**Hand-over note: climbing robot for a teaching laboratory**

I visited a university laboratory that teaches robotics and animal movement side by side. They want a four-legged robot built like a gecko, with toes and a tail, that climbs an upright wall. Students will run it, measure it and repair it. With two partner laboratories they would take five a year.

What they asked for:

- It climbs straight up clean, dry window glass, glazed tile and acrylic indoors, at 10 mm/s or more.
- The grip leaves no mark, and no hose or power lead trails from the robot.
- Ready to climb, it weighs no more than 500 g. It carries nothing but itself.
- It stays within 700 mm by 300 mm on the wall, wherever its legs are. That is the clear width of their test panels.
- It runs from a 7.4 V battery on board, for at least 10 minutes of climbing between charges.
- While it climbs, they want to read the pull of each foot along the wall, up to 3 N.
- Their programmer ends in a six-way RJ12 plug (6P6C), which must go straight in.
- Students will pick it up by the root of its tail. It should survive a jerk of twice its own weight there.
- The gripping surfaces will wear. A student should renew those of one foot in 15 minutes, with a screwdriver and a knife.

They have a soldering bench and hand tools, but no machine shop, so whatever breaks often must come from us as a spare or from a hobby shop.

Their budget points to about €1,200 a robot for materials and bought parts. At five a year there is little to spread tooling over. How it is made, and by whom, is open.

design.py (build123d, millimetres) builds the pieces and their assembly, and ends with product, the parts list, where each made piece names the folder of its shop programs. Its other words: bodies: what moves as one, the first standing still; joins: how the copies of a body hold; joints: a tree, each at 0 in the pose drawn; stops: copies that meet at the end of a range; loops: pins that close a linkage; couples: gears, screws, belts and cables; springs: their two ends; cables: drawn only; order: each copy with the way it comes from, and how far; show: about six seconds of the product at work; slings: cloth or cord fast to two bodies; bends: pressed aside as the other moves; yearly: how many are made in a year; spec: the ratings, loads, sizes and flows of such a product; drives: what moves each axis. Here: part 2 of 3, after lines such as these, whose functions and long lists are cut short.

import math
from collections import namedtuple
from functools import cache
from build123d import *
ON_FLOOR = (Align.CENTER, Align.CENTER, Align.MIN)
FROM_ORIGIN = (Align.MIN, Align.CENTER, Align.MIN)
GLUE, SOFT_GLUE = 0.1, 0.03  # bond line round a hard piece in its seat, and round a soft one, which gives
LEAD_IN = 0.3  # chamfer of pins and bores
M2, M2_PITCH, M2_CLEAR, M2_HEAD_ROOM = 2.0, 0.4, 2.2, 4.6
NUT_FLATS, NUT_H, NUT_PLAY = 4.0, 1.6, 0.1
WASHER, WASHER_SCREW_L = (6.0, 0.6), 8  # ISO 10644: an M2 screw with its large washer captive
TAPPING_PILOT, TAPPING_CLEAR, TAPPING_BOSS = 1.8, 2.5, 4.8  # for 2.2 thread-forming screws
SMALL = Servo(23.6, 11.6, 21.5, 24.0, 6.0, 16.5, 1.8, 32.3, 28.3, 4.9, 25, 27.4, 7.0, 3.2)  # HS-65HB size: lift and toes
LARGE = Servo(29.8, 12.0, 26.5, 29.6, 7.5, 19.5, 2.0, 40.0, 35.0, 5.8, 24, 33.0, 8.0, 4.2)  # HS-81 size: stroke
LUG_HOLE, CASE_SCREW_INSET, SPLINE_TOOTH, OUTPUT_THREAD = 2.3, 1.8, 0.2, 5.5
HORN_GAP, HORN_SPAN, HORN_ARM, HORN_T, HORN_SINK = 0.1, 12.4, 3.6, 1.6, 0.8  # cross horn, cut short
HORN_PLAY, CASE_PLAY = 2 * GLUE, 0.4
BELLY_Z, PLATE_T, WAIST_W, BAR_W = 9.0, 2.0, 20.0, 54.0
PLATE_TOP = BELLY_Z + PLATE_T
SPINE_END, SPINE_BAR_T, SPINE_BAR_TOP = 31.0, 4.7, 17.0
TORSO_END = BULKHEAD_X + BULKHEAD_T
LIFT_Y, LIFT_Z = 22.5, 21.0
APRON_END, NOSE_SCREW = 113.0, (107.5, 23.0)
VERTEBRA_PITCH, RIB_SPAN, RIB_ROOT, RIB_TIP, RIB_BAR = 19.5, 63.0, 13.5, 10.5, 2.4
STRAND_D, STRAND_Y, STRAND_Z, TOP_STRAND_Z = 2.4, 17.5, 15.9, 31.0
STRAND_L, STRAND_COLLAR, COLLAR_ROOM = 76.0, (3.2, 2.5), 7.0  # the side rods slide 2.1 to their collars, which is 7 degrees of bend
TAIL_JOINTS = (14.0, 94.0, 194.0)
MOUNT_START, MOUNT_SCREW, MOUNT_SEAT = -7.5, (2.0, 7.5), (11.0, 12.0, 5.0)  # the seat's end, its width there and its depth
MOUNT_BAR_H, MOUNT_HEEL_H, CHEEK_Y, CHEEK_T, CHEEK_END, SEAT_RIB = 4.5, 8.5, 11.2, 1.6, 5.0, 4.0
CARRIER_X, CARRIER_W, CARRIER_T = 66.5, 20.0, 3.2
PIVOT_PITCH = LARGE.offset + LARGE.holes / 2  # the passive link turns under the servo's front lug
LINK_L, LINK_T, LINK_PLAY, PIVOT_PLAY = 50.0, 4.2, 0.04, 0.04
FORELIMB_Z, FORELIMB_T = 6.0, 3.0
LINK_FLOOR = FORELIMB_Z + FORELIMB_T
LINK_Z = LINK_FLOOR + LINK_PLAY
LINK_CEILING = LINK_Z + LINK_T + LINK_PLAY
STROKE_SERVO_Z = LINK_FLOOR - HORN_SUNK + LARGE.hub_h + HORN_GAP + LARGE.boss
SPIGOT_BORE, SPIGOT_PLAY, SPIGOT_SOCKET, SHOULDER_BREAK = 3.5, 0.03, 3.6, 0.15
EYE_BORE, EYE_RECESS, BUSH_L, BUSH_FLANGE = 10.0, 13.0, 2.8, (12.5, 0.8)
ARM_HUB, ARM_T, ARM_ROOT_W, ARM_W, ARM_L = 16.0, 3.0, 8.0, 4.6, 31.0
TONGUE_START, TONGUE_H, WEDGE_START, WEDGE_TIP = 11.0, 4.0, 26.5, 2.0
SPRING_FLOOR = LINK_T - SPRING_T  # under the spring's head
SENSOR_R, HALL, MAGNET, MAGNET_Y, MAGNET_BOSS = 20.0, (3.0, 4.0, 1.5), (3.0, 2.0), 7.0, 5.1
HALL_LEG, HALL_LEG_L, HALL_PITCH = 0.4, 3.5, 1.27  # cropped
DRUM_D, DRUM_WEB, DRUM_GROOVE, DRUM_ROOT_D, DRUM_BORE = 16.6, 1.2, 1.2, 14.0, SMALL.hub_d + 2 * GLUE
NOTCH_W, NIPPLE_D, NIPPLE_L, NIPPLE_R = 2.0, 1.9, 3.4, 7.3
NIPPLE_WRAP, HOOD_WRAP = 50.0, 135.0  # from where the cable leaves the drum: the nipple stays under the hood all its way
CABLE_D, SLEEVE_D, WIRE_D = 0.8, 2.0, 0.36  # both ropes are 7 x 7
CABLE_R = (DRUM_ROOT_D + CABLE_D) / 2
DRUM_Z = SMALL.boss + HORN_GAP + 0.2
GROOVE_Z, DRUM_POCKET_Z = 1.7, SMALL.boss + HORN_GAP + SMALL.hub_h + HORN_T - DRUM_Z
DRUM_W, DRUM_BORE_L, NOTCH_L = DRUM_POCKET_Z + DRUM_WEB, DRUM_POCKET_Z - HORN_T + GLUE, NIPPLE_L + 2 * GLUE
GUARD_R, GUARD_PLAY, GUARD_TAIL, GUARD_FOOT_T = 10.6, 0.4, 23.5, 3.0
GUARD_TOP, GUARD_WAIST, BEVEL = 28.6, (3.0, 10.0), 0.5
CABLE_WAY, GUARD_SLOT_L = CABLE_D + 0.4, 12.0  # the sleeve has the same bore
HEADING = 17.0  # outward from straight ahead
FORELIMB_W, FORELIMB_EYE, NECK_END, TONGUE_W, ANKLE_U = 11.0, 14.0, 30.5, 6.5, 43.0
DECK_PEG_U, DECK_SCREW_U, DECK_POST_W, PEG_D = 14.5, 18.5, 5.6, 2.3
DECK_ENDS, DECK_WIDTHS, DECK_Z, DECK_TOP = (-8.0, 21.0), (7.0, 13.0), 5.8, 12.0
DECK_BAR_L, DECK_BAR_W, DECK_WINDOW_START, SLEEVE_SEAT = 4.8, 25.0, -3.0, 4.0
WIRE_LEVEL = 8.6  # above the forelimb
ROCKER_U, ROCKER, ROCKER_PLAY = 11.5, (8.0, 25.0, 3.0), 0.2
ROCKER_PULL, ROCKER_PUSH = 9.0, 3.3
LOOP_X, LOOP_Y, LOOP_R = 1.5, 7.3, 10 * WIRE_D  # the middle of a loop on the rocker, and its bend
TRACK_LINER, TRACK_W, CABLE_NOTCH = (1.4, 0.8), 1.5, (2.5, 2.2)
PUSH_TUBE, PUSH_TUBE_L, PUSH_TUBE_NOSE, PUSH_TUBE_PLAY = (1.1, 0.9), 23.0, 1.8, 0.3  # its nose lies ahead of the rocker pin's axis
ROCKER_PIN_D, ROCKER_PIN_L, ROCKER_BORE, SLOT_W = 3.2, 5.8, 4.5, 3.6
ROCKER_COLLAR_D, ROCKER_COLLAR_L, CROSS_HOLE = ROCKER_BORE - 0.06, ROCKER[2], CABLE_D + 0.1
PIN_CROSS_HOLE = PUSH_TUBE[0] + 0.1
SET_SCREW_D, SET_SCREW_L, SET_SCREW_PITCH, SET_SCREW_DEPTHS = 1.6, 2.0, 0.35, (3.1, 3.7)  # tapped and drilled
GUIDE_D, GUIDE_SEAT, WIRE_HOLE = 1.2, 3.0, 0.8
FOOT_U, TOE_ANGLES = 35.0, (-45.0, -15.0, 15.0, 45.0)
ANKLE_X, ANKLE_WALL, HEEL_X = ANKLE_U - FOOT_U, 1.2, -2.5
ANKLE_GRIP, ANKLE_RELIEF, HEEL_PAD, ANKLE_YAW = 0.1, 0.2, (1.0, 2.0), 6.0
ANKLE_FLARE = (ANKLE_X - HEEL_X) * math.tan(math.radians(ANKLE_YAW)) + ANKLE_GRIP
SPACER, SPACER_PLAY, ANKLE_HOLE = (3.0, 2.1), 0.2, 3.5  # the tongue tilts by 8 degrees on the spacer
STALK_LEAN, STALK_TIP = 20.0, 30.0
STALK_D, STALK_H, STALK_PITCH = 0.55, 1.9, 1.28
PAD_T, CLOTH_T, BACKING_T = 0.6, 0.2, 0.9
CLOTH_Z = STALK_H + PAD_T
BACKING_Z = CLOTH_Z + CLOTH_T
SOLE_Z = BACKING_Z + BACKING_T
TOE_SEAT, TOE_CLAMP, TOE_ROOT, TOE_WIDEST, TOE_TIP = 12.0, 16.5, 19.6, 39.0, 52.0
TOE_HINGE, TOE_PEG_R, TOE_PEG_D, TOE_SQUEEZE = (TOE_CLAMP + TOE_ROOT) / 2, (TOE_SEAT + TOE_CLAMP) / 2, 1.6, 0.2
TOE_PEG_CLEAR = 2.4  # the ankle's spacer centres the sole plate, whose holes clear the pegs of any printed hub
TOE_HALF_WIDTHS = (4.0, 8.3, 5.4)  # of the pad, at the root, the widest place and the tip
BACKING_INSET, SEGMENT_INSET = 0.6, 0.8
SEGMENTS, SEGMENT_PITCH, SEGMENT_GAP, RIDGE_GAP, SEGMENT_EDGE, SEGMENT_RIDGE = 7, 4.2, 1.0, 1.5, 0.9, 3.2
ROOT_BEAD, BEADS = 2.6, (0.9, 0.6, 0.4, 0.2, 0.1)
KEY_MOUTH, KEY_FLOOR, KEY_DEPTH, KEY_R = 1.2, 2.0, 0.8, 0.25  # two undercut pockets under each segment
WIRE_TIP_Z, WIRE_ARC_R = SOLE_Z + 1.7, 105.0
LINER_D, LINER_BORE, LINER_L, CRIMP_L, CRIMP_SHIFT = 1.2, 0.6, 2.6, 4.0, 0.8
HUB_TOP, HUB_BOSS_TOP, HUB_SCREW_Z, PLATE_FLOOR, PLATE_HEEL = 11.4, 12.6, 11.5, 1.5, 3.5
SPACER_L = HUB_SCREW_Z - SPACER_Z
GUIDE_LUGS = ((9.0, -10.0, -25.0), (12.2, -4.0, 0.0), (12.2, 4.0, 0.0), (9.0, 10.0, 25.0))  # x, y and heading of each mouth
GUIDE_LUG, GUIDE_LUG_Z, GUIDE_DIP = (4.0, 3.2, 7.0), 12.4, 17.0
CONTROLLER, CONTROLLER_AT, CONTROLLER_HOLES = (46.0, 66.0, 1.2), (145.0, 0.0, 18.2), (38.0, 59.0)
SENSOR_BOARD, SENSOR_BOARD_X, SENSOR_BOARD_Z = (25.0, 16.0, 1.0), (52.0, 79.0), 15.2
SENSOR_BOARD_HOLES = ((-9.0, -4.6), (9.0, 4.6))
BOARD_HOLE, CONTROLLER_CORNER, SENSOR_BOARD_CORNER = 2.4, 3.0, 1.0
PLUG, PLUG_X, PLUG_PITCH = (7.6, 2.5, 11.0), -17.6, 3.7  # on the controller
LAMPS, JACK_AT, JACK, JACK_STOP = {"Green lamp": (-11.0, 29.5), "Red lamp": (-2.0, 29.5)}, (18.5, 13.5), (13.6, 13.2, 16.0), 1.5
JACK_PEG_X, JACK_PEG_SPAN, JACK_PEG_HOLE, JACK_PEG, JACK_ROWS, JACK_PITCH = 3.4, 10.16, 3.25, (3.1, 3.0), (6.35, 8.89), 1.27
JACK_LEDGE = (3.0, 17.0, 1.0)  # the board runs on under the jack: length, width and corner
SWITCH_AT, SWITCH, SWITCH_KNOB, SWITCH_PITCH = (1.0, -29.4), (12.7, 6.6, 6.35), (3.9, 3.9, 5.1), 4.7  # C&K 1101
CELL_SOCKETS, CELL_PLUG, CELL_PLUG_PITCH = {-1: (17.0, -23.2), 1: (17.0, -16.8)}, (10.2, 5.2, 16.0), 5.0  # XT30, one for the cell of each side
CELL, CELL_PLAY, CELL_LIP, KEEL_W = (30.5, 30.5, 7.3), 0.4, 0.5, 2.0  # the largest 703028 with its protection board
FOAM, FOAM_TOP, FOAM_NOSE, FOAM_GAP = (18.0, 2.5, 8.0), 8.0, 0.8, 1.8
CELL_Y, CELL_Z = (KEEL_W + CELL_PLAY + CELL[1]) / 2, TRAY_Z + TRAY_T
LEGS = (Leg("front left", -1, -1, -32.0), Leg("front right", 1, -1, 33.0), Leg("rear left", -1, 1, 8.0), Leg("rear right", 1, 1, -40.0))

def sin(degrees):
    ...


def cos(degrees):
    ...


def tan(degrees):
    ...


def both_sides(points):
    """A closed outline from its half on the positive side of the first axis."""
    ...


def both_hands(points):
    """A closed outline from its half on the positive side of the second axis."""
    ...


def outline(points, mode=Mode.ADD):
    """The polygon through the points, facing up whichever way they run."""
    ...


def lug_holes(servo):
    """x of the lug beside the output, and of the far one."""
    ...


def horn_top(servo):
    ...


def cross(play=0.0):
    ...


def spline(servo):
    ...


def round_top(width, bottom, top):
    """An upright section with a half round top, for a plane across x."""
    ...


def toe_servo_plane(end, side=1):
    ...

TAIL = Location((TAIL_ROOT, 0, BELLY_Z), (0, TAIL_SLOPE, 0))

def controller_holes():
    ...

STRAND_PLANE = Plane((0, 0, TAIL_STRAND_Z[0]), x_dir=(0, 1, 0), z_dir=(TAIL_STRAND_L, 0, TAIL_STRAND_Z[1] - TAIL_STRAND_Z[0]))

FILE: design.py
@cache
def make_left_guard():
    """Wraps the drum so that the cable can push, and anchors the sleeve. Drawn on the axes of its servo."""
    base, top = SMALL.lug_z + SMALL.lug_t, GUARD_TOP
    near, far = lug_holes(SMALL)
    inner = DRUM_D / 2 + GUARD_PLAY
    with BuildPart() as part:
        with BuildSketch(Plane.XY.offset(base)):
            with BuildLine():
                hood = CenterArc((0, 0), GUARD_R, 90, HOOD_WRAP)
                Polyline(hood @ 1, (0, 0), (4, SMALL.width / 2 + 0.2), (10, SMALL.width / 2 + 0.2))
                RadiusArc((10, SMALL.width / 2 + 0.2), (16.5, -0.5), 6.5)
                Polyline((16.5, -0.5), (16.5, -SMALL.width / 2), (GUARD_TAIL, -SMALL.width / 2), (GUARD_TAIL, GUARD_R - 1), hood @ 0)
            make_face()
        extrude(amount=top - base, dir=(0, 0, 1))
        chamfer([e for e in part.edges().group_by(Axis.Z)[-1] if e.bounding_box().max.Y > GUARD_R - 0.1], BEVEL)
        Hole(inner)
        # the waist between the hood and the anchor of the sleeve
        (start, end), flank = GUARD_WAIST, SMALL.body + CASE_PLAY / 2
        with BuildSketch(Plane.XZ.offset(-GUARD_R)):
            outline([(start, base), (end, flank), (GUARD_TAIL, flank), (GUARD_TAIL, base)])
        extrude(amount=GUARD_R - (SMALL.width + CASE_PLAY) / 2, mode=Mode.SUBTRACT)
        # foot on the near lug
        with Locations((near, 0, base)):
            Cylinder(2.3, DRUM_Z - 0.3 - base, align=ON_FLOOR)
            Cylinder(TAPPING_PILOT / 2, DRUM_Z - 0.3 - base, align=ON_FLOOR, mode=Mode.SUBTRACT)
        with Locations((SMALL.offset, 0, 0)):
            Box(SMALL.length + CASE_PLAY, SMALL.width + CASE_PLAY, flank, align=ON_FLOOR, mode=Mode.SUBTRACT)
        # foot on the far lug
        with Locations((12, SMALL.width / 2 - 2.5, base + GUARD_FOOT_T)):
            Box(GUARD_TAIL, SMALL.width, top, align=(Align.MIN, Align.MAX, Align.MIN), mode=Mode.SUBTRACT)
        with Locations((far, 0, top)):
            Hole(TAPPING_CLEAR / 2)
        with Locations(Plane((GUARD_TAIL, CABLE_R, DRUM_Z + GROOVE_Z), z_dir=(1, 0, 0))):
            CounterBoreHole(CABLE_WAY / 2, SLEEVE_D / 2 + GLUE, 8, GUARD_TAIL)
        # the cable comes in through this slot, as the drum goes on
        with Locations((0, CABLE_R, DRUM_Z + GROOVE_Z)):
            Box(GUARD_SLOT_L, CABLE_WAY - 0.2, DRUM_W, align=FROM_ORIGIN, mode=Mode.SUBTRACT)
    return part.part


@cache
def make_right_guard():
    with BuildPart() as part:
        mirror(make_left_guard(), about=Plane.XZ)
    return part.part


DECK_WINDOW_H = ROCKER[2] + 2 * ROCKER_PLAY
COVER_Z = WIRE_LEVEL + DECK_WINDOW_H / 2
COVER_SCREW_U = DECK_ENDS[1] + DECK_BAR_L / 2


def pin_slot():
    with BuildSketch(mode=Mode.PRIVATE) as sketch:
        with Locations((ROCKER_U + (ROCKER_PUSH - ROCKER_PULL) / 2, 0)):
            SlotOverall(ROCKER_PULL + ROCKER_PUSH + ROCKER_PIN_D + 0.04, SLOT_W)
    return sketch.sketch


def deck_plan():
    """The tapered plate above and below the rocker."""
    rear, front = DECK_ENDS
    with BuildSketch(mode=Mode.PRIVATE) as sketch:
        outline(both_sides([(rear, DECK_WIDTHS[0] / 2), (front, DECK_WIDTHS[1] / 2), (front + DECK_BAR_L, DECK_WIDTHS[1] / 2)]))
        add(pin_slot(), mode=Mode.SUBTRACT)
    return sketch.sketch


@cache
def make_deck():
    """Stands on the forelimb, and holds the main sleeve, the rocker and the four guide sleeves."""
    rear, front = DECK_ENDS
    with BuildPart() as part:
        extrude(Plane.XY.offset(DECK_Z) * deck_plan(), amount=COVER_Z - DECK_Z, dir=(0, 0, 1))
        with Locations((DECK_WINDOW_START, 0, COVER_Z)):
            Box(front - DECK_WINDOW_START, DECK_BAR_W, DECK_WINDOW_H, align=(Align.MIN, Align.CENTER, Align.MAX), mode=Mode.SUBTRACT)
        with BuildSketch(Plane.YZ.offset(front)):
            with Locations((0, (DECK_Z + COVER_Z) / 2)):
                RectangleRounded(DECK_BAR_W, COVER_Z - DECK_Z, 1.5)
        extrude(amount=DECK_BAR_L)
        with Locations((COVER_SCREW_U, 0, COVER_Z)):
            Hole(TAPPING_PILOT / 2)
        with BuildSketch():
            with Locations(((DECK_PEG_U + DECK_SCREW_U) / 2, 0)):
                SlotCenterToCenter(DECK_SCREW_U - DECK_PEG_U, DECK_POST_W)
        extrude(amount=DECK_Z)
        extrude(Plane.XY.offset(DECK_Z) * pin_slot(), amount=0.4, dir=(0, 0, -1), mode=Mode.SUBTRACT)
        with Locations((DECK_PEG_U, 0, -FORELIMB_T + 0.5)):
            Cylinder(PEG_D / 2, FORELIMB_T - 0.5, align=ON_FLOOR)
        chamfer(part.edges().sort_by(Axis.Z)[0], LEAD_IN)
        with Locations((DECK_SCREW_U, 0, 0)):
            Cylinder(TAPPING_PILOT / 2, WIRE_LEVEL, align=ON_FLOOR, mode=Mode.SUBTRACT)
        # the socket of the main sleeve is closed by the cover
        with BuildSketch(Plane.YZ.offset(rear)):
            with Locations((0, WIRE_LEVEL + 1)):
                SlotCenterToCenter(2, SLEEVE_D + 2 * GLUE, rotation=90)
        extrude(amount=SLEEVE_SEAT, mode=Mode.SUBTRACT)
        with Locations(Plane((DECK_WINDOW_START, 0, WIRE_LEVEL), z_dir=(1, 0, 0))):
            Hole((PUSH_TUBE[0] + PUSH_TUBE_PLAY) / 2, 2)
        with Locations(Plane.YZ.offset(front + DECK_BAR_L)), Locations(*[(track_of(k), WIRE_LEVEL) for k in range(len(TOE_ANGLES))]):
            CounterBoreHole(WIRE_HOLE / 2, GUIDE_D / 2 + GLUE, GUIDE_SEAT, DECK_BAR_L)
    return part.part


@cache
def make_deck_cover():
    """One screw holds it; a rib in the socket of the main sleeve sets its heading."""
    with BuildPart() as part:
        extrude(deck_plan(), amount=DECK_TOP - COVER_Z, dir=(0, 0, 1))
        chamfer(part.faces().sort_by(Axis.Z)[-1].outer_wire().edges(), 0.5)
        with Locations((DECK_ENDS[0], 0, 0)):
            Box(SLEEVE_SEAT - 2 * GLUE, SLEEVE_D, COVER_Z - WIRE_LEVEL - SLEEVE_D / 2 - GLUE, align=(Align.MIN, Align.CENTER, Align.MAX))
        with Locations((COVER_SCREW_U, 0, 0)):
            Hole(TAPPING_CLEAR / 2)
    return part.part


def track(y):
    """A half turn about (LOOP_X, y) that opens to the rocker's front face, and the plane across its start."""
    with BuildLine(mode=Mode.PRIVATE) as path:
        leg = Line((ROCKER[0] / 2, y + LOOP_R), (LOOP_X, y + LOOP_R))
        bend = JernArc(leg @ 1, leg % 1, LOOP_R, 180)
        Line(bend @ 1, (ROCKER[0] / 2, y - LOOP_R))
    return path.wire(), Plane(leg @ 0, x_dir=(0, 1, 0), z_dir=(1, 0, 0))


@cache
def make_rocker():
    """First stage of the differential; the wire loops that slide round its two tracks are the second."""
    length, width, height = ROCKER
    with BuildPart() as part:
        with BuildSketch():
            RectangleRounded(length, width, 1)
        extrude(amount=height / 2, both=True)
        for side in (-1, 1):
            path, start = track(side * LOOP_Y)
            with BuildSketch(start):
                with Locations((0, height / 2)):
                    SlotCenterToCenter(height, TRACK_W, rotation=90)
            sweep(path=path, mode=Mode.SUBTRACT)
        with Locations((0, 0, height / 2)):
            Box(length, *CABLE_NOTCH, align=(Align.MAX, Align.CENTER, Align.MAX), mode=Mode.SUBTRACT)
        Hole(ROCKER_BORE / 2)
    return part.part


@cache
def make_track_liner():
    """Bonded in a track, it shuts the wire loop in all round, pulled or pushed, and lets it slide.
    With the toes flat the wires stand free for 5.5 only, and can push with 1.5 N each."""
    path, start = track(0)
    with BuildPart() as part:
        with BuildSketch(start):
            Circle(TRACK_LINER[0] / 2)
            Circle(TRACK_LINER[1] / 2, mode=Mode.SUBTRACT)
        sweep(path=path)
    return part.part


@cache
def make_rocker_pin():
    """Its ends run in the slots of deck and cover. With the toes flat, a set screw squeezes the push tube on to the main cable in its cross hole."""
    with BuildPart() as part:
        Cylinder(ROCKER_PIN_D / 2, ROCKER_PIN_L)
        chamfer(part.edges().sort_by(Axis.Z)[-1], LEAD_IN)
        Cylinder(ROCKER_COLLAR_D / 2, ROCKER_COLLAR_L)
        with Locations((0, 0, ROCKER_PIN_L / 2)):
            CounterBoreHole((SET_SCREW_D - SET_SCREW_PITCH) / 2, SET_SCREW_D / 2, *SET_SCREW_DEPTHS)
        Cylinder(PIN_CROSS_HOLE / 2, ROCKER_BORE + 1, rotation=(0, 90, 0), mode=Mode.SUBTRACT)
    return part.part


@cache
def make_push_tube():
    """Encloses the main cable across the deck's window, and slides in the sleeve's end, where 2 of it remain at full push.
    It buckles at over 120 N, five times what the servo can give. On flat glass the controller ends the push with the toes flat."""
    with BuildPart() as part:
        Cylinder(PUSH_TUBE[0] / 2, PUSH_TUBE_L, align=ON_FLOOR)
        Hole(PUSH_TUBE[1] / 2)
    return part.part


def track_of(toe):
    """How far beside the forelimb's axis a toe's wire runs."""
    return [side * LOOP_Y + leg * LOOP_R for side in (-1, 1) for leg in (-1, 1)][toe]


# ---------------------------------------------------------------- foot

TONGUE_PLANE = Plane.XY.offset(FORELIMB_Z + FORELIMB_T / 2)


def tongue_plan(grow):
    """What the forelimb's tongue sweeps inside the foot as it yaws, grown all round."""
    half, lean = TONGUE_W / 2 + grow, math.degrees(math.atan(ANKLE_FLARE / (ANKLE_X - HEEL_X)))
    with BuildSketch(mode=Mode.PRIVATE) as sketch:
        with Locations((ANKLE_X, 0)):
            Circle(half)
        outline(both_sides([(HEEL_X, half / cos(lean) + ANKLE_FLARE), (ANKLE_X + half * sin(lean), half * cos(lean))]))
    return sketch.sketch


def tongue(grow):
    with BuildPart(mode=Mode.PRIVATE) as part:
        extrude(TONGUE_PLANE * tongue_plan(grow), amount=FORELIMB_T / 2 + grow, both=True)
    return part.part


def ankle_room():
    """The tongue is gripped round its eye and between two pads at the heel; elsewhere the rubber stands off it."""
    with BuildPart(mode=Mode.PRIVATE) as part:
        add(tongue(-ANKLE_GRIP))
        with BuildSketch(TONGUE_PLANE):
            add(tongue_plan(-ANKLE_GRIP))
            with Locations((ANKLE_X - TONGUE_W / 2, 0)):
                Rectangle(TONGUE_W, 2 * TONGUE_W, align=(Align.MIN, Align.CENTER), mode=Mode.SUBTRACT)
            with Locations((HEEL_X, 0)):
                Rectangle(*HEEL_PAD, align=(Align.MIN, Align.CENTER), mode=Mode.SUBTRACT)
        extrude(amount=FORELIMB_T / 2 + ANKLE_RELIEF, both=True)
    return part.part


@cache
def make_ankle():
    """A soft sleeve, bonded in the hub and stretched over the tongue. It lets the foot tilt, and yaw by 6 degrees about the spacer.
    The 5 degrees by which the body sways in a stance put 36 N mm on a stuck foot, or 25 once the heel pads slide."""
    with BuildPart() as part:
        add(tongue(ANKLE_WALL))
        add(ankle_room(), mode=Mode.SUBTRACT)
        with Locations((ANKLE_X, 0, FORELIMB_Z)):
            Hole(ANKLE_HOLE / 2)
    return part.part


@cache
def make_ankle_spacer():
    """The foot's screw is tightened on it, metal to metal from head to nut. Hub and sole plate carry only the squeeze of the toes' tabs,
    and 16 MPa if they are printed 0.1 too tall."""
    with BuildPart() as part:
        Cylinder(SPACER[0] / 2, SPACER_L, align=ON_FLOOR)
        chamfer(part.edges().sort_by(Axis.Z)[-1], SHOULDER_BREAK)
        Hole(SPACER[1] / 2)
    return part.part


def lug_plane(toe):
    """At the mouth of a guide sleeve's lug, with z along the wire and y upward."""
    x, y, heading = GUIDE_LUGS[toe]
    along = (cos(heading) * cos(GUIDE_DIP), sin(heading) * cos(GUIDE_DIP), -sin(GUIDE_DIP))
    return Plane((x, y, GUIDE_LUG_Z), x_dir=(-sin(heading), cos(heading), 0), z_dir=along)


def toe_pegs():
    return Locations(*[Rot(0, 0, angle) * Pos(TOE_PEG_R, 0) for angle in TOE_ANGLES])


@cache
def make_foot_hub():
    with BuildPart() as part:
        # heel
        for z, a, b in ((SOLE_Z, 9.6, 12.8), (5.5, 9.2, 12.4), (8.0, 7.8, 10.4), (9.6, 6.2, 7.6)):
            with BuildSketch(Plane.XY.offset(z)):
                with Locations((5.2, 0)):
                    Ellipse(a, b)
        loft()
        split(bisect_by=Plane.YZ.offset(HEEL_X))
        # a seat for each toe: its end backs the root's bead, and under it a land and a peg hold the toe's tab
        for angle in TOE_ANGLES:
            for r, half, top in ((TOE_SEAT - 2, 2.5, 8.6), (TOE_CLAMP, 3.4, SOLE_Z + ROOT_BEAD)):
                with BuildSketch(Rot(0, 0, angle) * Plane.YZ.offset(r).location):
                    outline(both_hands([(half, SOLE_Z), (half, SOLE_Z + SEGMENT_EDGE), (half - 0.8, top)]))
            loft(ruled=True)
        with Locations((0, 0, SOLE_Z)), toe_pegs():
            Box(TOE_CLAMP - TOE_SEAT - 1, 5, TOE_SQUEEZE, align=(Align.CENTER, Align.CENTER, Align.MAX))
            Cylinder(TOE_PEG_D / 2, SOLE_Z - PLATE_FLOOR, align=(Align.CENTER, Align.CENTER, Align.MAX))
        chamfer(part.edges().group_by(Axis.Z)[0], LEAD_IN)
        # hood over the ankle, and the boss of its screw
        with BuildPart(mode=Mode.PRIVATE) as hood:
            add(tongue(HUB_TOP - LINK_FLOOR))
            fillet([e for e in hood.edges().group_by(Axis.Z)[-1] if e.center().X > HEEL_X + 0.1], 1.4)
        add(hood.part)
        with Locations((ANKLE_X, 0, SOLE_Z)):
            Cylinder(3.4, HUB_BOSS_TOP - SOLE_Z, align=ON_FLOOR)
        # a lug with a socket for each guide sleeve
        length, width, depth = GUIDE_LUG
        for toe in range(len(TOE_ANGLES)):
            extrude(lug_plane(toe) * round_top(width, -depth, width / 2), amount=length, dir=-lug_plane(toe).z_dir)
            with Locations(lug_plane(toe).offset(-length).reverse()):
                CounterBoreHole(WIRE_HOLE / 2, GUIDE_D / 2 + GLUE, GUIDE_SEAT, length + 1)
        add(tongue(ANKLE_WALL + SOFT_GLUE), mode=Mode.SUBTRACT)
        with Locations((ANKLE_X, 0, HUB_BOSS_TOP)):
            CounterBoreHole((SPACER[0] + SPACER_PLAY) / 2, M2_HEAD_ROOM / 2, HUB_BOSS_TOP - HUB_SCREW_Z)
    return part.part


@cache
def make_sole_plate():
    """The ankle's screw draws it against the hub, and its fingers clamp the toes' tabs. With it off, pads and toes come away."""
    half_pitch = (TOE_ANGLES[1] - TOE_ANGLES[0]) / 2
    rim = (TOE_SEAT - GLUE) / cos(half_pitch)
    with BuildPart() as part:
        with BuildSketch(Plane.XY.offset(PLATE_FLOOR)):
            corners = [(rim * cos(a + half_pitch), rim * sin(a + half_pitch)) for a in TOE_ANGLES[:0:-1]]
            outline(both_sides([(PLATE_HEEL, TONGUE_W / 2), *corners]))
        extrude(amount=SOLE_Z - PLATE_FLOOR)
        with BuildSketch(Plane.XY.offset(PLATE_FLOOR)):
            with toe_pegs():
                Rectangle(TOE_CLAMP - TOE_SEAT + 4 * GLUE, 6)
                Circle(TOE_PEG_CLEAR / 2, mode=Mode.SUBTRACT)
        extrude(amount=CLOTH_Z - PLATE_FLOOR)
        with BuildSketch(Plane((ANKLE_X, 0, PLATE_FLOOR))):
            RegularPolygon((NUT_FLATS + NUT_PLAY) / 2, 6, major_radius=False)
        extrude(amount=NUT_H, mode=Mode.SUBTRACT)
        with Locations((ANKLE_X, 0, SOLE_Z)):
            Hole((SPACER[0] + SPACER_PLAY) / 2)
    return part.part


def toe_half_width(r):
    """Of the pad: two arcs that meet at its widest place."""
    root, widest, tip = TOE_HALF_WIDTHS
    run, drop = (TOE_WIDEST - TOE_ROOT, widest - root) if r < TOE_WIDEST else (TOE_TIP - TOE_WIDEST, widest - tip)
    radius = (run ** 2 + drop ** 2) / (2 * drop)
    return widest - radius + math.sqrt(radius ** 2 - (r - TOE_WIDEST) ** 2)


def toe_plan(inset, seat=None):
    """The toe's outline; with a seat, a tab runs on under the hub to that radius, and hangs on its peg."""
    edge = lambda r: (r, toe_half_width(r) - inset)
    tip = TOE_TIP - inset
    with BuildSketch(mode=Mode.PRIVATE) as sketch:
        with BuildLine():
            TangentArc(edge(TOE_WIDEST), edge(TOE_ROOT), tangent=(-1, 0))
            TangentArc(edge(TOE_WIDEST), edge(tip), tangent=(1, 0))
            Line(edge(tip), (tip, 0))
            Polyline(edge(TOE_ROOT), *([(seat, edge(TOE_ROOT)[1] - 0.6), (seat, 0)] if seat else [(TOE_ROOT, 0)]))
            mirror(about=Plane.XZ)
        make_face()
        if seat:
            with Locations((TOE_PEG_R, 0)):
                Circle(TOE_PEG_D / 2 + SOFT_GLUE, mode=Mode.SUBTRACT)
    return sketch.sketch


def wire_height(r):
    """The wire runs on an arc, which presses the pad evenly on the wall."""
    return WIRE_TIP_Z + WIRE_ARC_R - math.sqrt(WIRE_ARC_R ** 2 - (TOE_TIP - r) ** 2)


def segment_ends(k):
    start = TOE_ROOT + k * SEGMENT_PITCH
    return start, start + SEGMENT_PITCH - SEGMENT_GAP if k < SEGMENTS - 1 else TOE_TIP - SEGMENT_INSET


def liner_plane(k):
    """In the middle of a segment's groove, with z along the wire and y upward."""
    r = sum(segment_ends(k)) / 2
    return Plane((r, 0, wire_height(r)), x_dir=(0, 1, 0), z_dir=(1, 0, wire_height(r + 0.5) - wire_height(r - 0.5)))


def keys(k):
    """One under each flank of a segment."""
    r = sum(segment_ends(k)) / 2
    with BuildPart(mode=Mode.PRIVATE) as part:
        with Locations((r, 0, SOLE_Z)), GridLocations(0, toe_half_width(r) - SEGMENT_INSET, 1, 2):
            Cone(KEY_MOUTH / 2, KEY_FLOOR / 2, KEY_DEPTH, align=ON_FLOOR)
        fillet(part.edges().group_by(Axis.Z)[-1], KEY_R)
    return part.part


@cache
def toe_segment(k):
    """A roof-shaped block with a groove in its ridge; the gaps between the blocks open upward. In the tip, the groove ends in the crimp's shoulder.
    The backing runs into two undercut pockets, which key it to the block."""
    start, end = segment_ends(k)
    with BuildPart() as part:
        for r, way_in in ((start, 1), ((start + end) / 2, 0), (end, -1)):
            half, height = toe_half_width(r) - SEGMENT_INSET, wire_height(r) + 0.2 - SOLE_Z
            with BuildSketch(Plane((r, 0, SOLE_Z), x_dir=(0, 1, 0), z_dir=(height, 0, -way_in * (RIDGE_GAP - SEGMENT_GAP) / 2))):
                outline(both_hands([(half, 0), (half, SEGMENT_EDGE), (SEGMENT_RIDGE / 2, height)]))
        loft()
        grooves = [(LINER_D + 2 * GLUE, -SEGMENT_PITCH)] if k < SEGMENTS - 1 else [(LINER_BORE, -SEGMENT_PITCH), (LINER_D + 2 * GLUE, CRIMP_SHIFT - CRIMP_L / 2)]
        for width, along in grooves:
            with BuildSketch(liner_plane(k).offset(along)):
                with Locations((0, 1)):
                    SlotCenterToCenter(2, width, rotation=90)
            extrude(amount=2 * SEGMENT_PITCH, mode=Mode.SUBTRACT)
        add(keys(k), mode=Mode.SUBTRACT)
    return part.part


@cache
def make_toe_segment_a():
    return toe_segment(0)


@cache
def make_toe_segment_b():
    return toe_segment(1)


@cache
def make_toe_segment_c():
    return toe_segment(2)


@cache
def make_toe_segment_d():
    return toe_segment(3)


@cache
def make_toe_segment_e():
    return toe_segment(4)


@cache
def make_toe_segment_f():
    return toe_segment(5)


@cache
def make_toe_tip():
    return toe_segment(6)

@cache
def make_toe_backing():
    """Cast at room temperature on to the seven segments, which its mould locates, with two keys in each and a bead at each living hinge but the last."""
    root = TOE_HALF_WIDTHS[0] - 1
    with BuildPart() as part:
        extrude(Plane.XY.offset(BACKING_Z) * toe_plan(BACKING_INSET, TOE_SEAT), amount=BACKING_T, dir=(0, 0, 1))
        with BuildSketch(Plane.YZ.offset(TOE_CLAMP)):
            outline(both_hands([(root, SOLE_Z), (root, SOLE_Z + SEGMENT_EDGE), (root - 0.4, SOLE_Z + ROOT_BEAD)]))
        extrude(amount=TOE_ROOT + SEGMENT_GAP / 2 - TOE_CLAMP)
        for k, bead in enumerate(BEADS):
            r = segment_ends(k)[1] + SEGMENT_GAP / 2
            with Locations((r, 0, SOLE_Z)):
                Box(RIDGE_GAP, 2 * (toe_half_width(r) - SEGMENT_INSET - 0.4), bead, align=ON_FLOOR)
        for k in range(len(BEADS) + 1):
            add(toe_segment(k), mode=Mode.SUBTRACT)
        add([keys(k) for k in range(SEGMENTS)])
    return part.part


@cache
def make_toe_cloth():
    """Polyester, which carries the shear of the pad to the hub's peg without stretching.
    Transfer tape holds it under the backing, so that a worn pad peels off with its cloth."""
    with BuildPart() as part:
        extrude(toe_plan(BACKING_INSET, TOE_SEAT), amount=CLOTH_T, dir=(0, 0, 1))
    return part.part


STALK_ROW = STALK_PITCH * cos(30)
STALK_REACH = STALK_D / 2 / cos(STALK_LEAN) + STALK_H * tan(STALK_LEAN)  # from the middle of a stalk's foot to its tip


def stalk_rows():
    return [TOE_ROOT + STALK_D + k * STALK_ROW for k in range(int((TOE_TIP - TOE_ROOT - 2 * STALK_D) / STALK_ROW) + 1)]


def stalk_spots():
    """A hexagonal pattern inside the pad's outline."""
    return [(r, y, STALK_H) for k, r in enumerate(stalk_rows()) for j in range(-7, 7) if abs(y := (j + k % 2 / 2) * STALK_PITCH) < toe_half_width(r) - STALK_D]


@cache
def make_toe_pad():
    """Moulded on to its cloth. The stalks lean toward the toe's tip, and grip when the foot drags them toward the ankle."""
    with BuildPart() as stalk:
        with BuildSketch(Plane((0, 0, 0), z_dir=(sin(STALK_LEAN), 0, -cos(STALK_LEAN))).offset(-STALK_D / 2)):
            Circle(STALK_D / 2)
        extrude(amount=2 * STALK_H)
        split(bisect_by=Plane((STALK_REACH, 0, -STALK_H), z_dir=(sin(STALK_TIP), 0, cos(STALK_TIP))))
    with BuildPart() as part:
        extrude(Plane.XY.offset(STALK_H) * toe_plan(0), amount=PAD_T, dir=(0, 0, 1))
        with Locations(*stalk_spots()):
            add(stalk.part)
    return part.part


# ---------------------------------------------------------------- boards

def jack_pegs():
    """From the middle of the jack."""
    return both_sides([(JACK_PEG_X, JACK_PEG_SPAN / 2)])


@cache
def make_controller_board():
    length, width, corner = JACK_LEDGE
    with BuildPart() as part:
        with BuildSketch() as plan:
            RectangleRounded(*CONTROLLER[:2], CONTROLLER_CORNER)
            with Locations((CONTROLLER[0] / 2, JACK_AT[1])):
                Rectangle(length, width, align=(Align.MIN, Align.CENTER))
            fillet([v for v in plan.vertices() if v.X > JACK_AT[0] and abs(abs(v.Y - JACK_AT[1]) - width / 2) < 0.01], corner)
            with Locations(*controller_holes()):
                Circle(BOARD_HOLE / 2, mode=Mode.SUBTRACT)
            with Locations(JACK_AT), Locations(*jack_pegs()):
                Circle(JACK_PEG_HOLE / 2, mode=Mode.SUBTRACT)
        extrude(amount=CONTROLLER[2])
    return part.part


@cache
def make_sensor_board():
    with BuildPart() as part:
        with BuildSketch():
            RectangleRounded(*SENSOR_BOARD[:2], SENSOR_BOARD_CORNER)
            with Locations(*SENSOR_BOARD_HOLES):
                Circle(BOARD_HOLE / 2, mode=Mode.SUBTRACT)
        extrude(amount=SENSOR_BOARD[2])
    return part.part


# ---------------------------------------------------------------- bought pieces

LEAD_EXIT_Z, LEAD_GROMMET, CASE_SCREW_SINK = 2.2, 0.2, 0.8


def case_screws(servo):
    return [(servo.offset + a * (servo.length / 2 - CASE_SCREW_INSET), b * (servo.width / 2 - CASE_SCREW_INSET)) for a in (-1, 1) for b in (-1, 1)]


def servo_case(servo):
    """Holds the motor, four spur stages, the potentiometer and the driver board."""
    with BuildPart() as part:
        with BuildSketch():
            with Locations((servo.offset, 0)):
                RectangleRounded(servo.length, servo.width, 0.8)
        extrude(amount=servo.body)
        # seams of the three-part case
        with BuildSketch(Plane.XY.offset(4), Plane.XY.offset(servo.lug_z - 2)):
            with Locations((servo.offset, 0)):
                Rectangle(servo.length + 1, servo.width + 1)
                RectangleRounded(servo.length - 0.4, servo.width - 0.4, 0.6, mode=Mode.SUBTRACT)
        extrude(amount=0.25, mode=Mode.SUBTRACT)
        with BuildSketch(Plane.XY.offset(servo.lug_z)):
            with Locations((servo.offset, 0)):
                RectangleRounded(servo.lug_span, servo.width - 1.6, 1.5)
            with Locations(*[(x, 0) for x in lug_holes(servo)]):
                Circle(LUG_HOLE / 2, mode=Mode.SUBTRACT)
        extrude(amount=servo.lug_t)
        with Locations((0, 0, servo.body)):
            Cylinder(servo.width / 2 - 0.3, servo.boss - servo.body, align=ON_FLOOR)
            with Locations((servo.width / 2, 0)):
                Cylinder(2.6, servo.boss - servo.body - 1, align=ON_FLOOR)
        with Locations((servo.offset - servo.length / 2, 0, LEAD_EXIT_Z)):
            Box(2 * LEAD_GROMMET, 4.4, 2.4)
        with Locations((0, 0, servo.boss)):
            Hole(servo.spline / 2 + 0.05, 5)
        with Locations(*case_screws(servo)):
            Cylinder(1.3, CASE_SCREW_SINK, align=ON_FLOOR, mode=Mode.SUBTRACT)
    return part.part


def servo_output(servo):
    with BuildPart() as part:
        with Locations((0, 0, servo.boss - 4.95)):
            Cylinder(servo.spline / 2, 4.95, align=ON_FLOOR)
        extrude(Plane.XY.offset(servo.boss) * spline(servo), amount=servo.tip - servo.boss)
        with Locations((0, 0, servo.tip)):
            Hole(M2 / 2, OUTPUT_THREAD)
    return part.part


def horn(servo):
    """The servo maker's cross horn, drawn on the axes of its servo."""
    top = horn_top(servo)
    with BuildPart() as part:
        with Locations((0, 0, servo.boss + HORN_GAP)):
            Cylinder(servo.hub_d / 2, servo.hub_h, align=ON_FLOOR)
        extrude(Plane.XY.offset(top) * cross(), amount=-HORN_T)
        extrude(Plane.XY.offset(servo.tip) * spline(servo), amount=-servo.hub_h - 1, mode=Mode.SUBTRACT)
        with Locations((0, 0, top)):
            CounterBoreHole(M2_CLEAR / 2, 2.1, HORN_SINK)
    return part.part


@cache
def make_small_servo():
    """Four black screws close it."""
    with BuildPart() as part:
        add(servo_case(SMALL))
        with Locations((0, 0, CASE_SCREW_SINK)), Locations(*case_screws(SMALL)):
            add(make_case_screw())
    return part.part


@cache
def make_small_servo_output():
    return servo_output(SMALL)


@cache
def make_small_horn():
    return horn(SMALL)


@cache
def make_stroke_servo():
    return servo_case(LARGE)


@cache
def make_stroke_servo_output():
    return servo_output(LARGE)


@cache
def make_stroke_horn():
    return horn(LARGE)


@cache
def make_case_screw():
    """The head of a screw that closes a servo; its shank lies inside the unit."""
    with BuildPart() as part:
        Cylinder(1.25, 0.9, align=(Align.CENTER, Align.CENTER, Align.MAX))
        with Locations((0, 0, -0.9)), PolarLocations(0, 2, 0, 180):
            Box(1.6, 0.35, 0.8, mode=Mode.SUBTRACT)
    return part.part


@cache
def pan_screw(d, length, head_d, head_h, point):
    with BuildPart() as part:
        Cylinder(head_d / 2, head_h, align=ON_FLOOR)
        fillet(part.edges().sort_by(Axis.Z)[-1], 0.8)
        with Locations((0, 0, head_h)), PolarLocations(0, 2, 0, 180):
            Box(2.1, 0.5, 1.8, mode=Mode.SUBTRACT)
        Cylinder(d / 2, length - point[1], align=(Align.CENTER, Align.CENTER, Align.MAX))
        with Locations((0, 0, -length)):
            Cone(point[0] / 2, d / 2, point[1], align=ON_FLOOR)
    return part.part


def make_screw(length):
    return pan_screw(M2, length, 4.0, 1.6, (1.5, 0.24))


def make_tapping_screw(length):
    return pan_screw(2.2, length, 4.2, 1.83, (0.4, 1.76))


@cache
def make_washer_screw():
    """Its origin lies under the washer."""
    with BuildPart() as part:
        with Locations((0, 0, WASHER[1])):
            add(make_screw(WASHER_SCREW_L))
        Cylinder(WASHER[0] / 2, WASHER[1], align=ON_FLOOR)
    return part.part


@cache
def make_set_screw():
    with BuildPart() as part:
        Cylinder(SET_SCREW_D / 2, SET_SCREW_L, align=(Align.CENTER, Align.CENTER, Align.MAX))
        chamfer(part.edges().sort_by(Axis.Z)[0], 0.19)
        with BuildSketch():
            RegularPolygon(0.35, 6, major_radius=False)
        extrude(amount=-0.78, mode=Mode.SUBTRACT)
    return part.part


@cache
def make_nut():
    with BuildPart() as part:
        with BuildSketch():
            RegularPolygon(NUT_FLATS / 2, 6, major_radius=False)
            Circle(M2 / 2, mode=Mode.SUBTRACT)
        extrude(amount=NUT_H)
    return part.part


@cache
def make_magnet():
    with BuildPart() as part:
        Cylinder(MAGNET[0] / 2, MAGNET[1], align=ON_FLOOR)
        chamfer(part.edges().filter_by(GeomType.CIRCLE), 0.15)
    return part.part


@cache
def make_hall_sensor():
    """Its legs point along the tongue, clear of the magnets' bosses."""
    with BuildPart() as part:
        Box(*HALL, align=ON_FLOOR)
        chamfer(part.edges().filter_by(Axis.X).group_by(Axis.Z)[-1], 0.6)
        with Locations((HALL[0] / 2, 0, HALL[2] / 2)), GridLocations(0, HALL_PITCH, 1, 3):
            Box(HALL_LEG_L, HALL_LEG, HALL_LEG, align=(Align.MIN, Align.CENTER, Align.CENTER))
    return part.part


def short_tube(length, bore):
    with BuildPart() as part:
        Cylinder(LINER_D / 2, length)
        Hole(bore / 2)
    return part.part


@cache
def make_liner():
    """One tube is bonded along the toe's grooves, and snipped out of the gaps."""
    return short_tube(LINER_L, LINER_BORE)


@cache
def make_wire_crimp():
    """Squeezed on the threaded wire while that stands out beyond the tip, then drawn back to its shoulder and bonded."""
    return short_tube(CRIMP_L, WIRE_D + 0.04)


@cache
def make_cell():
    with BuildPart() as part:
        Box(*CELL, align=ON_FLOOR)
        fillet(part.edges().filter_by(Axis.Y), 1.5)
    return part.part


@cache
def make_cell_pad():
    """Foam on the cell's back, cut from the side with a ramp at each end. The roof squeezes it by 28 %, which keeps the cell behind its lip."""
    length, height, width = FOAM
    with BuildPart() as part:
        with BuildSketch():
            outline(both_hands([(length / 2, 0), (length / 2, FOAM_NOSE), (FOAM_TOP / 2, height)]))
        extrude(amount=width)
    return part.part


@cache
def make_servo_plug():
    """Three ways at 2.54. Plus is the middle pin, so one that is put on the wrong way round does no harm."""
    with BuildPart() as part:
        Box(*PLUG, align=ON_FLOOR)
        chamfer(part.edges().filter_by(Axis.Z).group_by(Axis.Y)[-1], 0.6)
    return part.part


@cache
def make_cell_plug():
    """Two poles; the rounded end keys it."""
    with BuildPart() as part:
        Box(*CELL_PLUG, align=ON_FLOOR)
        fillet(part.edges().filter_by(Axis.Z).group_by(Axis.X)[0], 2)
        with Locations((0, 0, CELL_PLUG[2] - 3.5)), GridLocations(0, CELL_PLUG[1], 1, 2):
            Box(5, 0.8, 4, mode=Mode.SUBTRACT)
    return part.part


@cache
def make_lamp():
    with BuildPart() as part:
        Cylinder(2.5, 8.6, align=ON_FLOOR)
        fillet(part.edges().sort_by(Axis.Z)[-1], 2.4)
        Cylinder(2.9, 1, align=ON_FLOOR)
    return part.part


@cache
def make_jack():
    with BuildPart() as part:
        Box(*JACK, align=ON_FLOOR)
        with Locations(*jack_pegs()):
            Cylinder(JACK_PEG[0] / 2, JACK_PEG[1], align=(Align.CENTER, Align.CENTER, Align.MAX))
        chamfer(part.edges().group_by(Axis.Z)[0], LEAD_IN)
        # a panel stop on each flank
        with Locations((0, 0, JACK[2] / 2)):
            Box(JACK[0] / 2, JACK[1] + 2 * JACK_STOP, JACK_STOP, align=ON_FLOOR)
        with BuildSketch(Plane.XY.offset(JACK[2])):
            with Locations((-1, 0)):
                Rectangle(6.9, 9.9)
            with Locations((3.2, 0)):
                Rectangle(3.4, 4.1)
        extrude(amount=-12, mode=Mode.SUBTRACT)
    return part.part


@cache
def make_main_switch():
    with BuildPart() as part:
        Box(*SWITCH, align=ON_FLOOR)
        with Locations((1.2, 0, SWITCH[2])):
            Box(*SWITCH_KNOB, align=ON_FLOOR)
    return part.part


# ---------------------------------------------------------------- where everything sits

OVER = Rot(180, 0, 0)
FRONT = Rot(0, 0, 180)
TOES, SIDES = range(len(TOE_ANGLES)), (-1, 1)
SEGMENT_PIECES = ("Toe segment A", "Toe segment B", "Toe segment C", "Toe segment D", "Toe segment E", "Toe segment F", "Toe tip")
Frames = namedtuple("Frames", "carrier lift stroke toe drum driven passive forelimb deck rocker foot toes board")


@cache
def frames(leg):
    """The origins of a leg's servos, links and foot, in the pose as drawn."""
    x, y = leg.end * CARRIER_X + LARGE.offset, leg.side * LIFT_Y
    swing = leg.side * (90 + leg.stroke)
    driven = Location((x, y, 0), (0, 0, swing))
    forelimb = Location((driven * Pos(LINK_L, 0, 0)).position, (0, 0, leg.side * (180 - HEADING)))
    foot = forelimb * Pos(FOOT_U, 0, 0)
    toe = toe_servo_plane(leg.end, leg.side).location
    board_x = SENSOR_BOARD_X[leg.side > 0]
    return Frames(
        carrier=Pos(leg.end * CARRIER_X, y, LIFT_Z),
        lift=Plane((leg.end * (TORSO_END + SMALL.lug_z + SMALL.lug_t), y, LIFT_Z), x_dir=(0, -leg.side, 0), z_dir=(-leg.end, 0, 0)).location,
        stroke=Plane((x, y, STROKE_SERVO_Z), x_dir=(-1, 0, 0), z_dir=(0, 0, -1)).location,
        toe=toe,
        drum=toe * Rot(0, 0, leg.side * (90 - NIPPLE_WRAP)),
        driven=driven,
        passive=Location((x - PIVOT_PITCH, y, 0), (0, 0, swing)),
        forelimb=forelimb,
        deck=forelimb * Pos(0, 0, LINK_FLOOR),
        rocker=forelimb * Pos(ROCKER_U, 0, LINK_FLOOR + WIRE_LEVEL),
        foot=foot,
        toes=[foot * Rot(0, 0, angle) for angle in TOE_ANGLES],
        board=(FRONT if leg.end < 0 else Pos()) * Pos(board_x, 0, SENSOR_BOARD_Z),
    )


def torso_of(leg):
    return "front torso" if leg.end < 0 else "rear torso"


def opposite(leg):
    """Each drum works the foot across the body, which gives its sleeve an easy bend."""
    return next(other for other in LEGS if other.end == leg.end and other.side != leg.side)


PLACES, BODIES, COPY = {}, {"rear torso": []}, {}


def seat(piece, body, place, *key):
    """Adds a copy of a piece to a body; copy(piece, *key) then gives its name."""
    PLACES.setdefault(piece, []).append(place)
    COPY[piece, key] = f"{piece}-{len(PLACES[piece])}"
    BODIES.setdefault(body, []).append(COPY[piece, key])


def copy(piece, *key):
    return COPY[piece, key]


def copies(piece, *key):
    """All copies of a piece whose key begins so."""
    return [name for (kind, full), name in COPY.items() if kind == piece and full[:len(key)] == key]


def carrier_piece(leg):
    return f"{leg.name.capitalize()} carrier"


def guard_piece(leg):
    return "Left guard" if leg.side < 0 else "Right guard"


BOARD_TOP = Pos(*CONTROLLER_AT) * Pos(0, 0, CONTROLLER[2])
ON_CONTROLLER = ("Servo plug", "Cell plug", *LAMPS, "Jack", "Main switch")
PLUG_SPOTS = [(PLUG_X, (k - 5.5) * PLUG_PITCH) for k in range(12)]


def seat_body():
    seat("Rear torso", "rear torso", Pos())
    seat("Front torso", "front torso", FRONT)
    seat("Nose", "front torso", FRONT * Pos(TORSO_END, 0, PLATE_TOP))
    for side in SIDES:
        seat("Screw M2x6", "front torso", FRONT * Pos(NOSE_SCREW[0], side * NOSE_SCREW[1], BELLY_Z) * OVER, "nose", side)
        seat("Cell", "rear torso", Pos(CONTROLLER_AT[0], side * CELL_Y, CELL_Z), side)
        seat("Cell pad", "rear torso", Plane.YZ.location * Pos(side * CELL_Y, CELL_Z + CELL[2], CONTROLLER_AT[0] - FOAM[2] / 2), side)
        seat("Cell plug", "rear torso", BOARD_TOP * Pos(*CELL_SOCKETS[side]) * (FRONT if side < 0 else Pos()), side)
        seat("Long tapping screw", "rear torso", TAIL * Pos(MOUNT_SCREW[0], side * MOUNT_SCREW[1], MOUNT_BAR_H), "tail", side)
        rod = Plane((SPINE_END + SPINE_BAR_T - STRAND_L, side * STRAND_Y, STRAND_Z), z_dir=(1, 0, 0)).location
        seat("Spine rod", "rear torso", rod, side)
        seat("Rod collar", "rear torso", rod, side)
    seat("Spine rod", "rear torso", Plane((-STRAND_L / 2, 0, TOP_STRAND_Z), z_dir=(1, 0, 0)).location, 0)
    seat("Spine core", "rear torso", Pos(), "rear")
    seat("Spine core", "front torso", FRONT, "front")
    for k, body in ((-1, "front torso"), (0, "spine"), (1, "rear torso")):
        seat("Vertebra", body, Pos(k * VERTEBRA_PITCH, 0, 0), k)
    seat("Tail mount", "rear torso", TAIL)
    for piece, s in zip(("Tail root", "Tail middle", "Tail tip"), TAIL_JOINTS):
        seat(piece, "rear torso", TAIL)
        seat("Tail flexure", "rear torso", TAIL * Pos(s, 0, 0), piece)
    seat("Tail strand", "rear torso", TAIL * STRAND_PLANE.location)
    seat("Controller board", "rear torso", Pos(*CONTROLLER_AT))
    for spot in controller_holes():
        seat("Short tapping screw", "rear torso", BOARD_TOP * Pos(*spot), "controller", spot)
    for k, spot in enumerate(PLUG_SPOTS):
        seat("Servo plug", "rear torso", BOARD_TOP * Pos(*spot), k)
    for piece, spot in (*LAMPS.items(), ("Jack", JACK_AT), ("Main switch", SWITCH_AT)):
        seat(piece, "rear torso", BOARD_TOP * Pos(*spot))


def seat_leg(leg):
    f, body = frames(leg), lambda name: f"{leg.name} {name}"
    lug_top = SMALL.lug_z + SMALL.lug_t
    # lift and toe servos
    for job, case, shaft, fixed, moving in (("lift", f.lift, f.lift, torso_of(leg), body("carrier")), ("toe", f.toe, f.drum, body("carrier"), body("drum"))):
        seat("Small servo", fixed, case, leg, job)
        seat("Small servo output", moving, shaft, leg, job)
        seat("Small horn", moving, shaft, leg, job)
    for x in lug_holes(SMALL):
        seat("Short tapping screw", torso_of(leg), f.lift * Pos(x, 0, SMALL.lug_z) * OVER, leg, "lift", x)
    seat("Lift pin", torso_of(leg), Location((leg.end * SPINE_END, leg.side * LIFT_Y, LIFT_Z), (0, leg.end * 90, 0)), leg)
    seat(carrier_piece(leg), body("carrier"), f.carrier)
    seat(guard_piece(leg), body("carrier"), f.toe, leg)
    seat("Short tapping screw", body("carrier"), f.toe * Pos(lug_holes(SMALL)[0], 0, SMALL.lug_z) * OVER, leg, "guard")
    seat("Long tapping screw", body("carrier"), f.toe * Pos(lug_holes(SMALL)[1], 0, lug_top + GUARD_FOOT_T), leg, "guard")
    seat("Drum", body("drum"), f.drum * Pos(0, 0, DRUM_Z), leg)
    seat("Washer screw", body("drum"), f.drum * Pos(0, 0, DRUM_Z + DRUM_W), leg, "drum")
    seat("Cable nipple", body("drum"), f.drum * Pos(-NIPPLE_R, 0, DRUM_Z + GROOVE_Z) * OVER, leg)
    # stroke servo, arm and spring
    seat("Stroke servo", body("carrier"), f.stroke, leg)
    for spot in case_screws(LARGE):
        seat("Case screw", body("carrier"), f.stroke * Pos(*spot, CASE_SCREW_SINK), leg, spot)
    seat("Short tapping screw", body("carrier"), f.stroke * Pos(lug_holes(LARGE)[0], 0, LARGE.lug_z) * OVER, leg, "stroke")
    seat("Screw M2x14", body("carrier"), f.stroke * Pos(lug_holes(LARGE)[1], 0, LARGE.lug_z) * OVER, leg)
    seat("Pivot post", body("carrier"), f.passive * Pos(0, 0, LINK_FLOOR), leg, "shoulder")
    output = f.driven * Pos(0, 0, STROKE_SERVO_Z) * OVER
    seat("Stroke servo output", body("arm"), output, leg)
    seat("Stroke horn", body("arm"), output, leg)
    seat("Washer screw", body("arm"), f.driven * Pos(0, 0, LINK_FLOOR - ARM_T) * OVER, leg, "horn")
    seat("Stroke arm", body("arm"), f.driven * Pos(0, 0, LINK_FLOOR), leg)
    seat("Hall sensor", body("arm"), f.driven * Pos(SENSOR_R, 0, LINK_FLOOR + TONGUE_H - HALL[2]), leg)
    seat("Shoulder bush", body("arm"), f.driven * Pos(0, 0, LINK_FLOOR + BUSH_L) * OVER, leg)
    seat("Shoulder spring", body("arm"), f.driven * Pos(0, 0, LINK_Z + SPRING_FLOOR + SOFT_GLUE), leg)
    seat("Driven link", body("driven link"), f.driven * Pos(0, 0, LINK_Z), leg)
    for side in SIDES:  # one magnet has its north pole up, the other down
        seat("Magnet", body("driven link"), f.driven * Pos(SENSOR_R, side * MAGNET_Y, LINK_Z + LINK_T - MAGNET[1]), leg, side)
    seat("Passive link", body("passive link"), f.passive * Pos(0, 0, LINK_Z), leg)
    seat("Sensor board", torso_of(leg), f.board, leg)
    for spot in SENSOR_BOARD_HOLES:
        seat("Short tapping screw", torso_of(leg), f.board * Pos(*spot, SENSOR_BOARD[2]), leg, "board", spot)
    # forelimb and differential
    seat("Forelimb", body("forelimb"), f.forelimb * Pos(0, 0, FORELIMB_Z + FORELIMB_T / 2) * (OVER if leg.side < 0 else Pos()), leg)
    for job, link in (("driven", f.driven), ("passive", f.passive)):
        seat("Pivot post", body("forelimb"), link * Pos(LINK_L, 0, LINK_CEILING) * OVER, leg, "elbow", job)
        seat("Washer screw", body("forelimb"), link * Pos(LINK_L, 0, FORELIMB_Z) * OVER, leg, "elbow", job)
    seat("Deck", body("forelimb"), f.deck, leg)
    seat("Long tapping screw", body("forelimb"), f.forelimb * Pos(DECK_SCREW_U, 0, FORELIMB_Z) * OVER, leg, "deck")
    seat("Rocker", body("rocker"), f.rocker, leg)
    for side in SIDES:
        seat("Track liner", body("rocker"), f.rocker * Pos(0, side * LOOP_Y), leg, side)
    seat("Rocker pin", body("cable end"), f.rocker, leg)
    seat("Push tube", body("cable end"), f.rocker * Pos(PUSH_TUBE_NOSE, 0) * Rot(0, -90, 0), leg)
    seat("Set screw", body("cable end"), f.rocker * Pos(0, 0, PUSH_TUBE[0] / 2 + SET_SCREW_L), leg)
    seat("Deck cover", body("forelimb"), f.deck * Pos(0, 0, COVER_Z), leg)
    seat("Short tapping screw", body("forelimb"), f.deck * Pos(COVER_SCREW_U, 0, DECK_TOP), leg, "cover")
    # foot and toes
    seat("Ankle", body("forelimb"), f.foot, leg)
    seat("Foot hub", body("foot"), f.foot, leg)
    seat("Ankle spacer", body("foot"), f.foot * Pos(ANKLE_X, 0, HUB_SCREW_Z) * OVER, leg)
    seat("Screw M2x10", body("foot"), f.foot * Pos(ANKLE_X, 0, HUB_SCREW_Z), leg)
    seat("Nut", body("foot"), f.foot * Pos(ANKLE_X, 0, PLATE_FLOOR), leg)
    seat("Sole plate", body("foot"), f.foot, leg)
    for k, place in enumerate(f.toes):
        toe = body(f"toe {k + 1}")
        seat("Toe backing", toe, place, leg, k)
        seat("Toe cloth", toe, place * Pos(0, 0, CLOTH_Z), leg, k)
        seat("Toe pad", toe, place, leg, k)
        for j, piece in enumerate(SEGMENT_PIECES):
            seat(piece, toe, place, leg, k)
        for j in range(SEGMENTS - 1):
            seat("Liner", toe, place * liner_plane(j).location, leg, k, j)
        seat("Wire crimp", toe, place * liner_plane(SEGMENTS - 1).offset(CRIMP_SHIFT).location, leg, k)


seat_body()
for each in LEGS:
    seat_leg(each)


def placed(piece, shape):
    return [place * shape for place in PLACES[piece]]


# ---------------------------------------------------------------- cables

def point(place, x=0, y=0, z=0):
    return [round(v, 3) for v in (place * Pos(x, y, z)).position]


def way(place, x=0, y=0, z=0):
    return [round(v, 5) for v in ((place * Pos(x, y, z)).position - place.position).normalized()]


def route(d, finish, *stations):
    """A cable through (body, point) or (body, point, direction); without a direction it runs from the point before to the next."""
    spots = [Vector(*s[1]) for s in stations]
    along = lambda k: [round(v, 4) for v in (spots[min(k + 1, len(spots) - 1)] - spots[max(k - 1, 0)]).normalized()]
    return {"d": d, "finish": finish, "through": [[s[0], list(s[1]), list(s[2]) if len(s) > 2 else along(k)] for k, s in enumerate(stations)]}


def lead(cores, d, first, last, *stations):
    """White cores laid together. first and last are the steps from pin to pin at its two ends."""
    middle = route(d, WHITE, *stations)["through"]
    ways = [Vector(*heading) for _, _, heading in middle]
    sides = [Vector(*first).normalized()]
    for before, after in zip(ways, ways[1:]):
        sides.append((sides[-1] - (before + after) * sides[-1].dot(after) / (1 + before.dot(after))).normalized())
    radius = d / 2 / sin(180 / cores)

    def core(k):
        angle, pin = 180 - 360 * k / cores, k - (cores - 1) / 2
        shifts = [(side * cos(angle) + along.cross(side) * sin(angle)) * radius for side, along in zip(sides, ways)]
        shifts[0], shifts[-1] = Vector(*first) * pin, Vector(*last) * pin
        return [(body, [round(v, 3) for v in Vector(*spot) + shift], heading) for (body, spot, heading), shift in zip(middle, shifts)]

    return [route(d, WHITE, *core(k)) for k in range(cores)]


def backward(stations):
    return [(body, spot, [-v for v in heading]) for body, spot, heading in reversed(stations)]


UP, DOWN = [0, 0, 1], [0, 0, -1]
SERVO_CORE, SIGNAL_CORE, CELL_LEAD_D = 0.8, 0.5, 1.5  # over the PTFE of 28, 32 and 20 AWG
HEADER_PITCH, SOCKET_PITCH, SOCKET_H = 2.54, 1.0, 3.0
WHITE = "#f2eee6 plastic"

# The free loops of the four push-pull sleeves, by the leg that carries the drum
SLEEVE_LOOPS = {
    "front left": [(-58, -50, 47), (-24, -45, 49), (-2, -30, 51), (4, -9, 51), (-2, 9, 49), (-15, 27, 44), (-34, 43, 34), (-57, 54, 22)],
    "front right": [(-72, 39, 48), (-42, 25, 52), (-12, 9, 55), (4, -14, 55), (8, -38, 44), (1, -53, 29), (-11, -59, 20)],
    "rear left": [(55, -39, 39), (78, -37, 43), (100, -27, 47), (120, -11, 48), (131, 7, 43), (134, 28, 34), (126, 49, 22)],
    "rear right": [(55, 34, 42), (78, 24, 49), (98, 6, 52), (108, -15, 53), (109, -34, 45), (104, -53, 33), (91, -65, 21)],
}


def push_pull(leg):
    """The sleeve, bonded in a leg's guard and in the opposite deck, and the steel cable in it from the nipple to the rocker's pin."""
    f, far, other = frames(leg), frames(opposite(leg)), opposite(leg).name
    up, level = -leg.side, DRUM_Z + GROOVE_Z
    on_carrier = lambda a: (f"{leg.name} carrier", point(f.toe, CABLE_R * cos(a), up * CABLE_R * sin(a), level), way(f.toe, sin(a), -up * cos(a)))
    in_guard = lambda x: (f"{leg.name} carrier", point(f.toe, x, up * CABLE_R, level), way(f.toe, x=1))
    in_deck = lambda u: (f"{other} forelimb", point(far.deck, u, 0, WIRE_LEVEL), way(far.deck, x=1))
    sleeve = [in_guard(GUARD_TAIL - 7.9), in_guard(GUARD_TAIL + 1), *((torso_of(leg), spot) for spot in SLEEVE_LOOPS[leg.name]), in_deck(DECK_ENDS[0] - 1), in_deck(DECK_ENDS[0] + SLEEVE_SEAT - GLUE)]
    pin = (f"{other} cable end", point(far.rocker, ROCKER_PIN_D / 2), way(far.rocker, x=1))
    nipple = (f"{leg.name} drum", point(f.drum, -NIPPLE_R, 0, level), way(f.drum, y=up))
    return [route(SLEEVE_D, "#c9cbd2 plastic", *sleeve), route(CABLE_D, "stainless steel", nipple, on_carrier(105), on_carrier(90), *sleeve, pin)]


def guide_sleeve(leg, k):
    """A close-wound steel sleeve, bonded in its sockets in deck and hub; it bends with the ankle."""
    f = frames(leg)
    lug = f.foot * lug_plane(k).offset(-GUIDE_LUG[0]).location
    in_deck = lambda s: (f"{leg.name} forelimb", point(f.deck, DECK_ENDS[1] + DECK_BAR_L - s, track_of(k), WIRE_LEVEL), way(f.deck, x=1))
    in_lug = lambda s: (f"{leg.name} foot", point(lug, z=s), way(lug, z=1))
    return [in_deck(GUIDE_SEAT - GLUE), in_deck(-0.5), in_lug(-0.5), in_lug(GUIDE_SEAT - GLUE)]


def toe_wire(leg, k):
    """From the rocker's track through the guide sleeve and the liners to the crimp in the toe's tip."""
    f = frames(leg)
    stations = [(f"{leg.name} rocker", point(f.rocker, x, track_of(k)), way(f.rocker, x=1)) for x in (LOOP_X, ROCKER[0] / 2)] + guide_sleeve(leg, k)
    liners = [f.toes[k] * liner_plane(j).location for j in range(SEGMENTS)]
    stations += [(f"{leg.name} toe {k + 1}", point(liners[j], z=s), way(liners[j], z=1)) for j, s in ((0, -LINER_L / 2), *((j, 0) for j in range(1, SEGMENTS - 1)), (SEGMENTS - 1, CRIMP_SHIFT + CRIMP_L / 2))]
    return stations


def wire_loops(leg):
    f = frames(leg)
    apex = lambda k: (f"{leg.name} cable end", point(f.rocker, LOOP_X - LOOP_R, (track_of(k) + track_of(k + 1)) / 2), way(f.rocker, y=1))
    loops = [route(WIRE_D, "stainless steel", *backward(toe_wire(leg, k)), apex(k), *toe_wire(leg, k + 1)) for k in (0, 2)]
    return loops + [route(GUIDE_D, "stainless steel", *guide_sleeve(leg, k)) for k in TOES]


# Each lead has a lane in the bundle over the spine (across, up), and its plug counted from the middle of the controller
LANES = {(-1, "lift"): (0.9, 3.4), (-1, "toe"): (0.9, 1.6), (-1, "stroke"): (2.7, 1.6), (-1, "bus"): (0.7, 0), (1, "toe"): (2.7, 3.4), (1, "bus"): (2.1, 0)}
PLUG_ORDER = [(-1, "lift"), (-1, "toe"), (-1, "stroke"), (1, "toe"), (1, "stroke"), (1, "lift")]
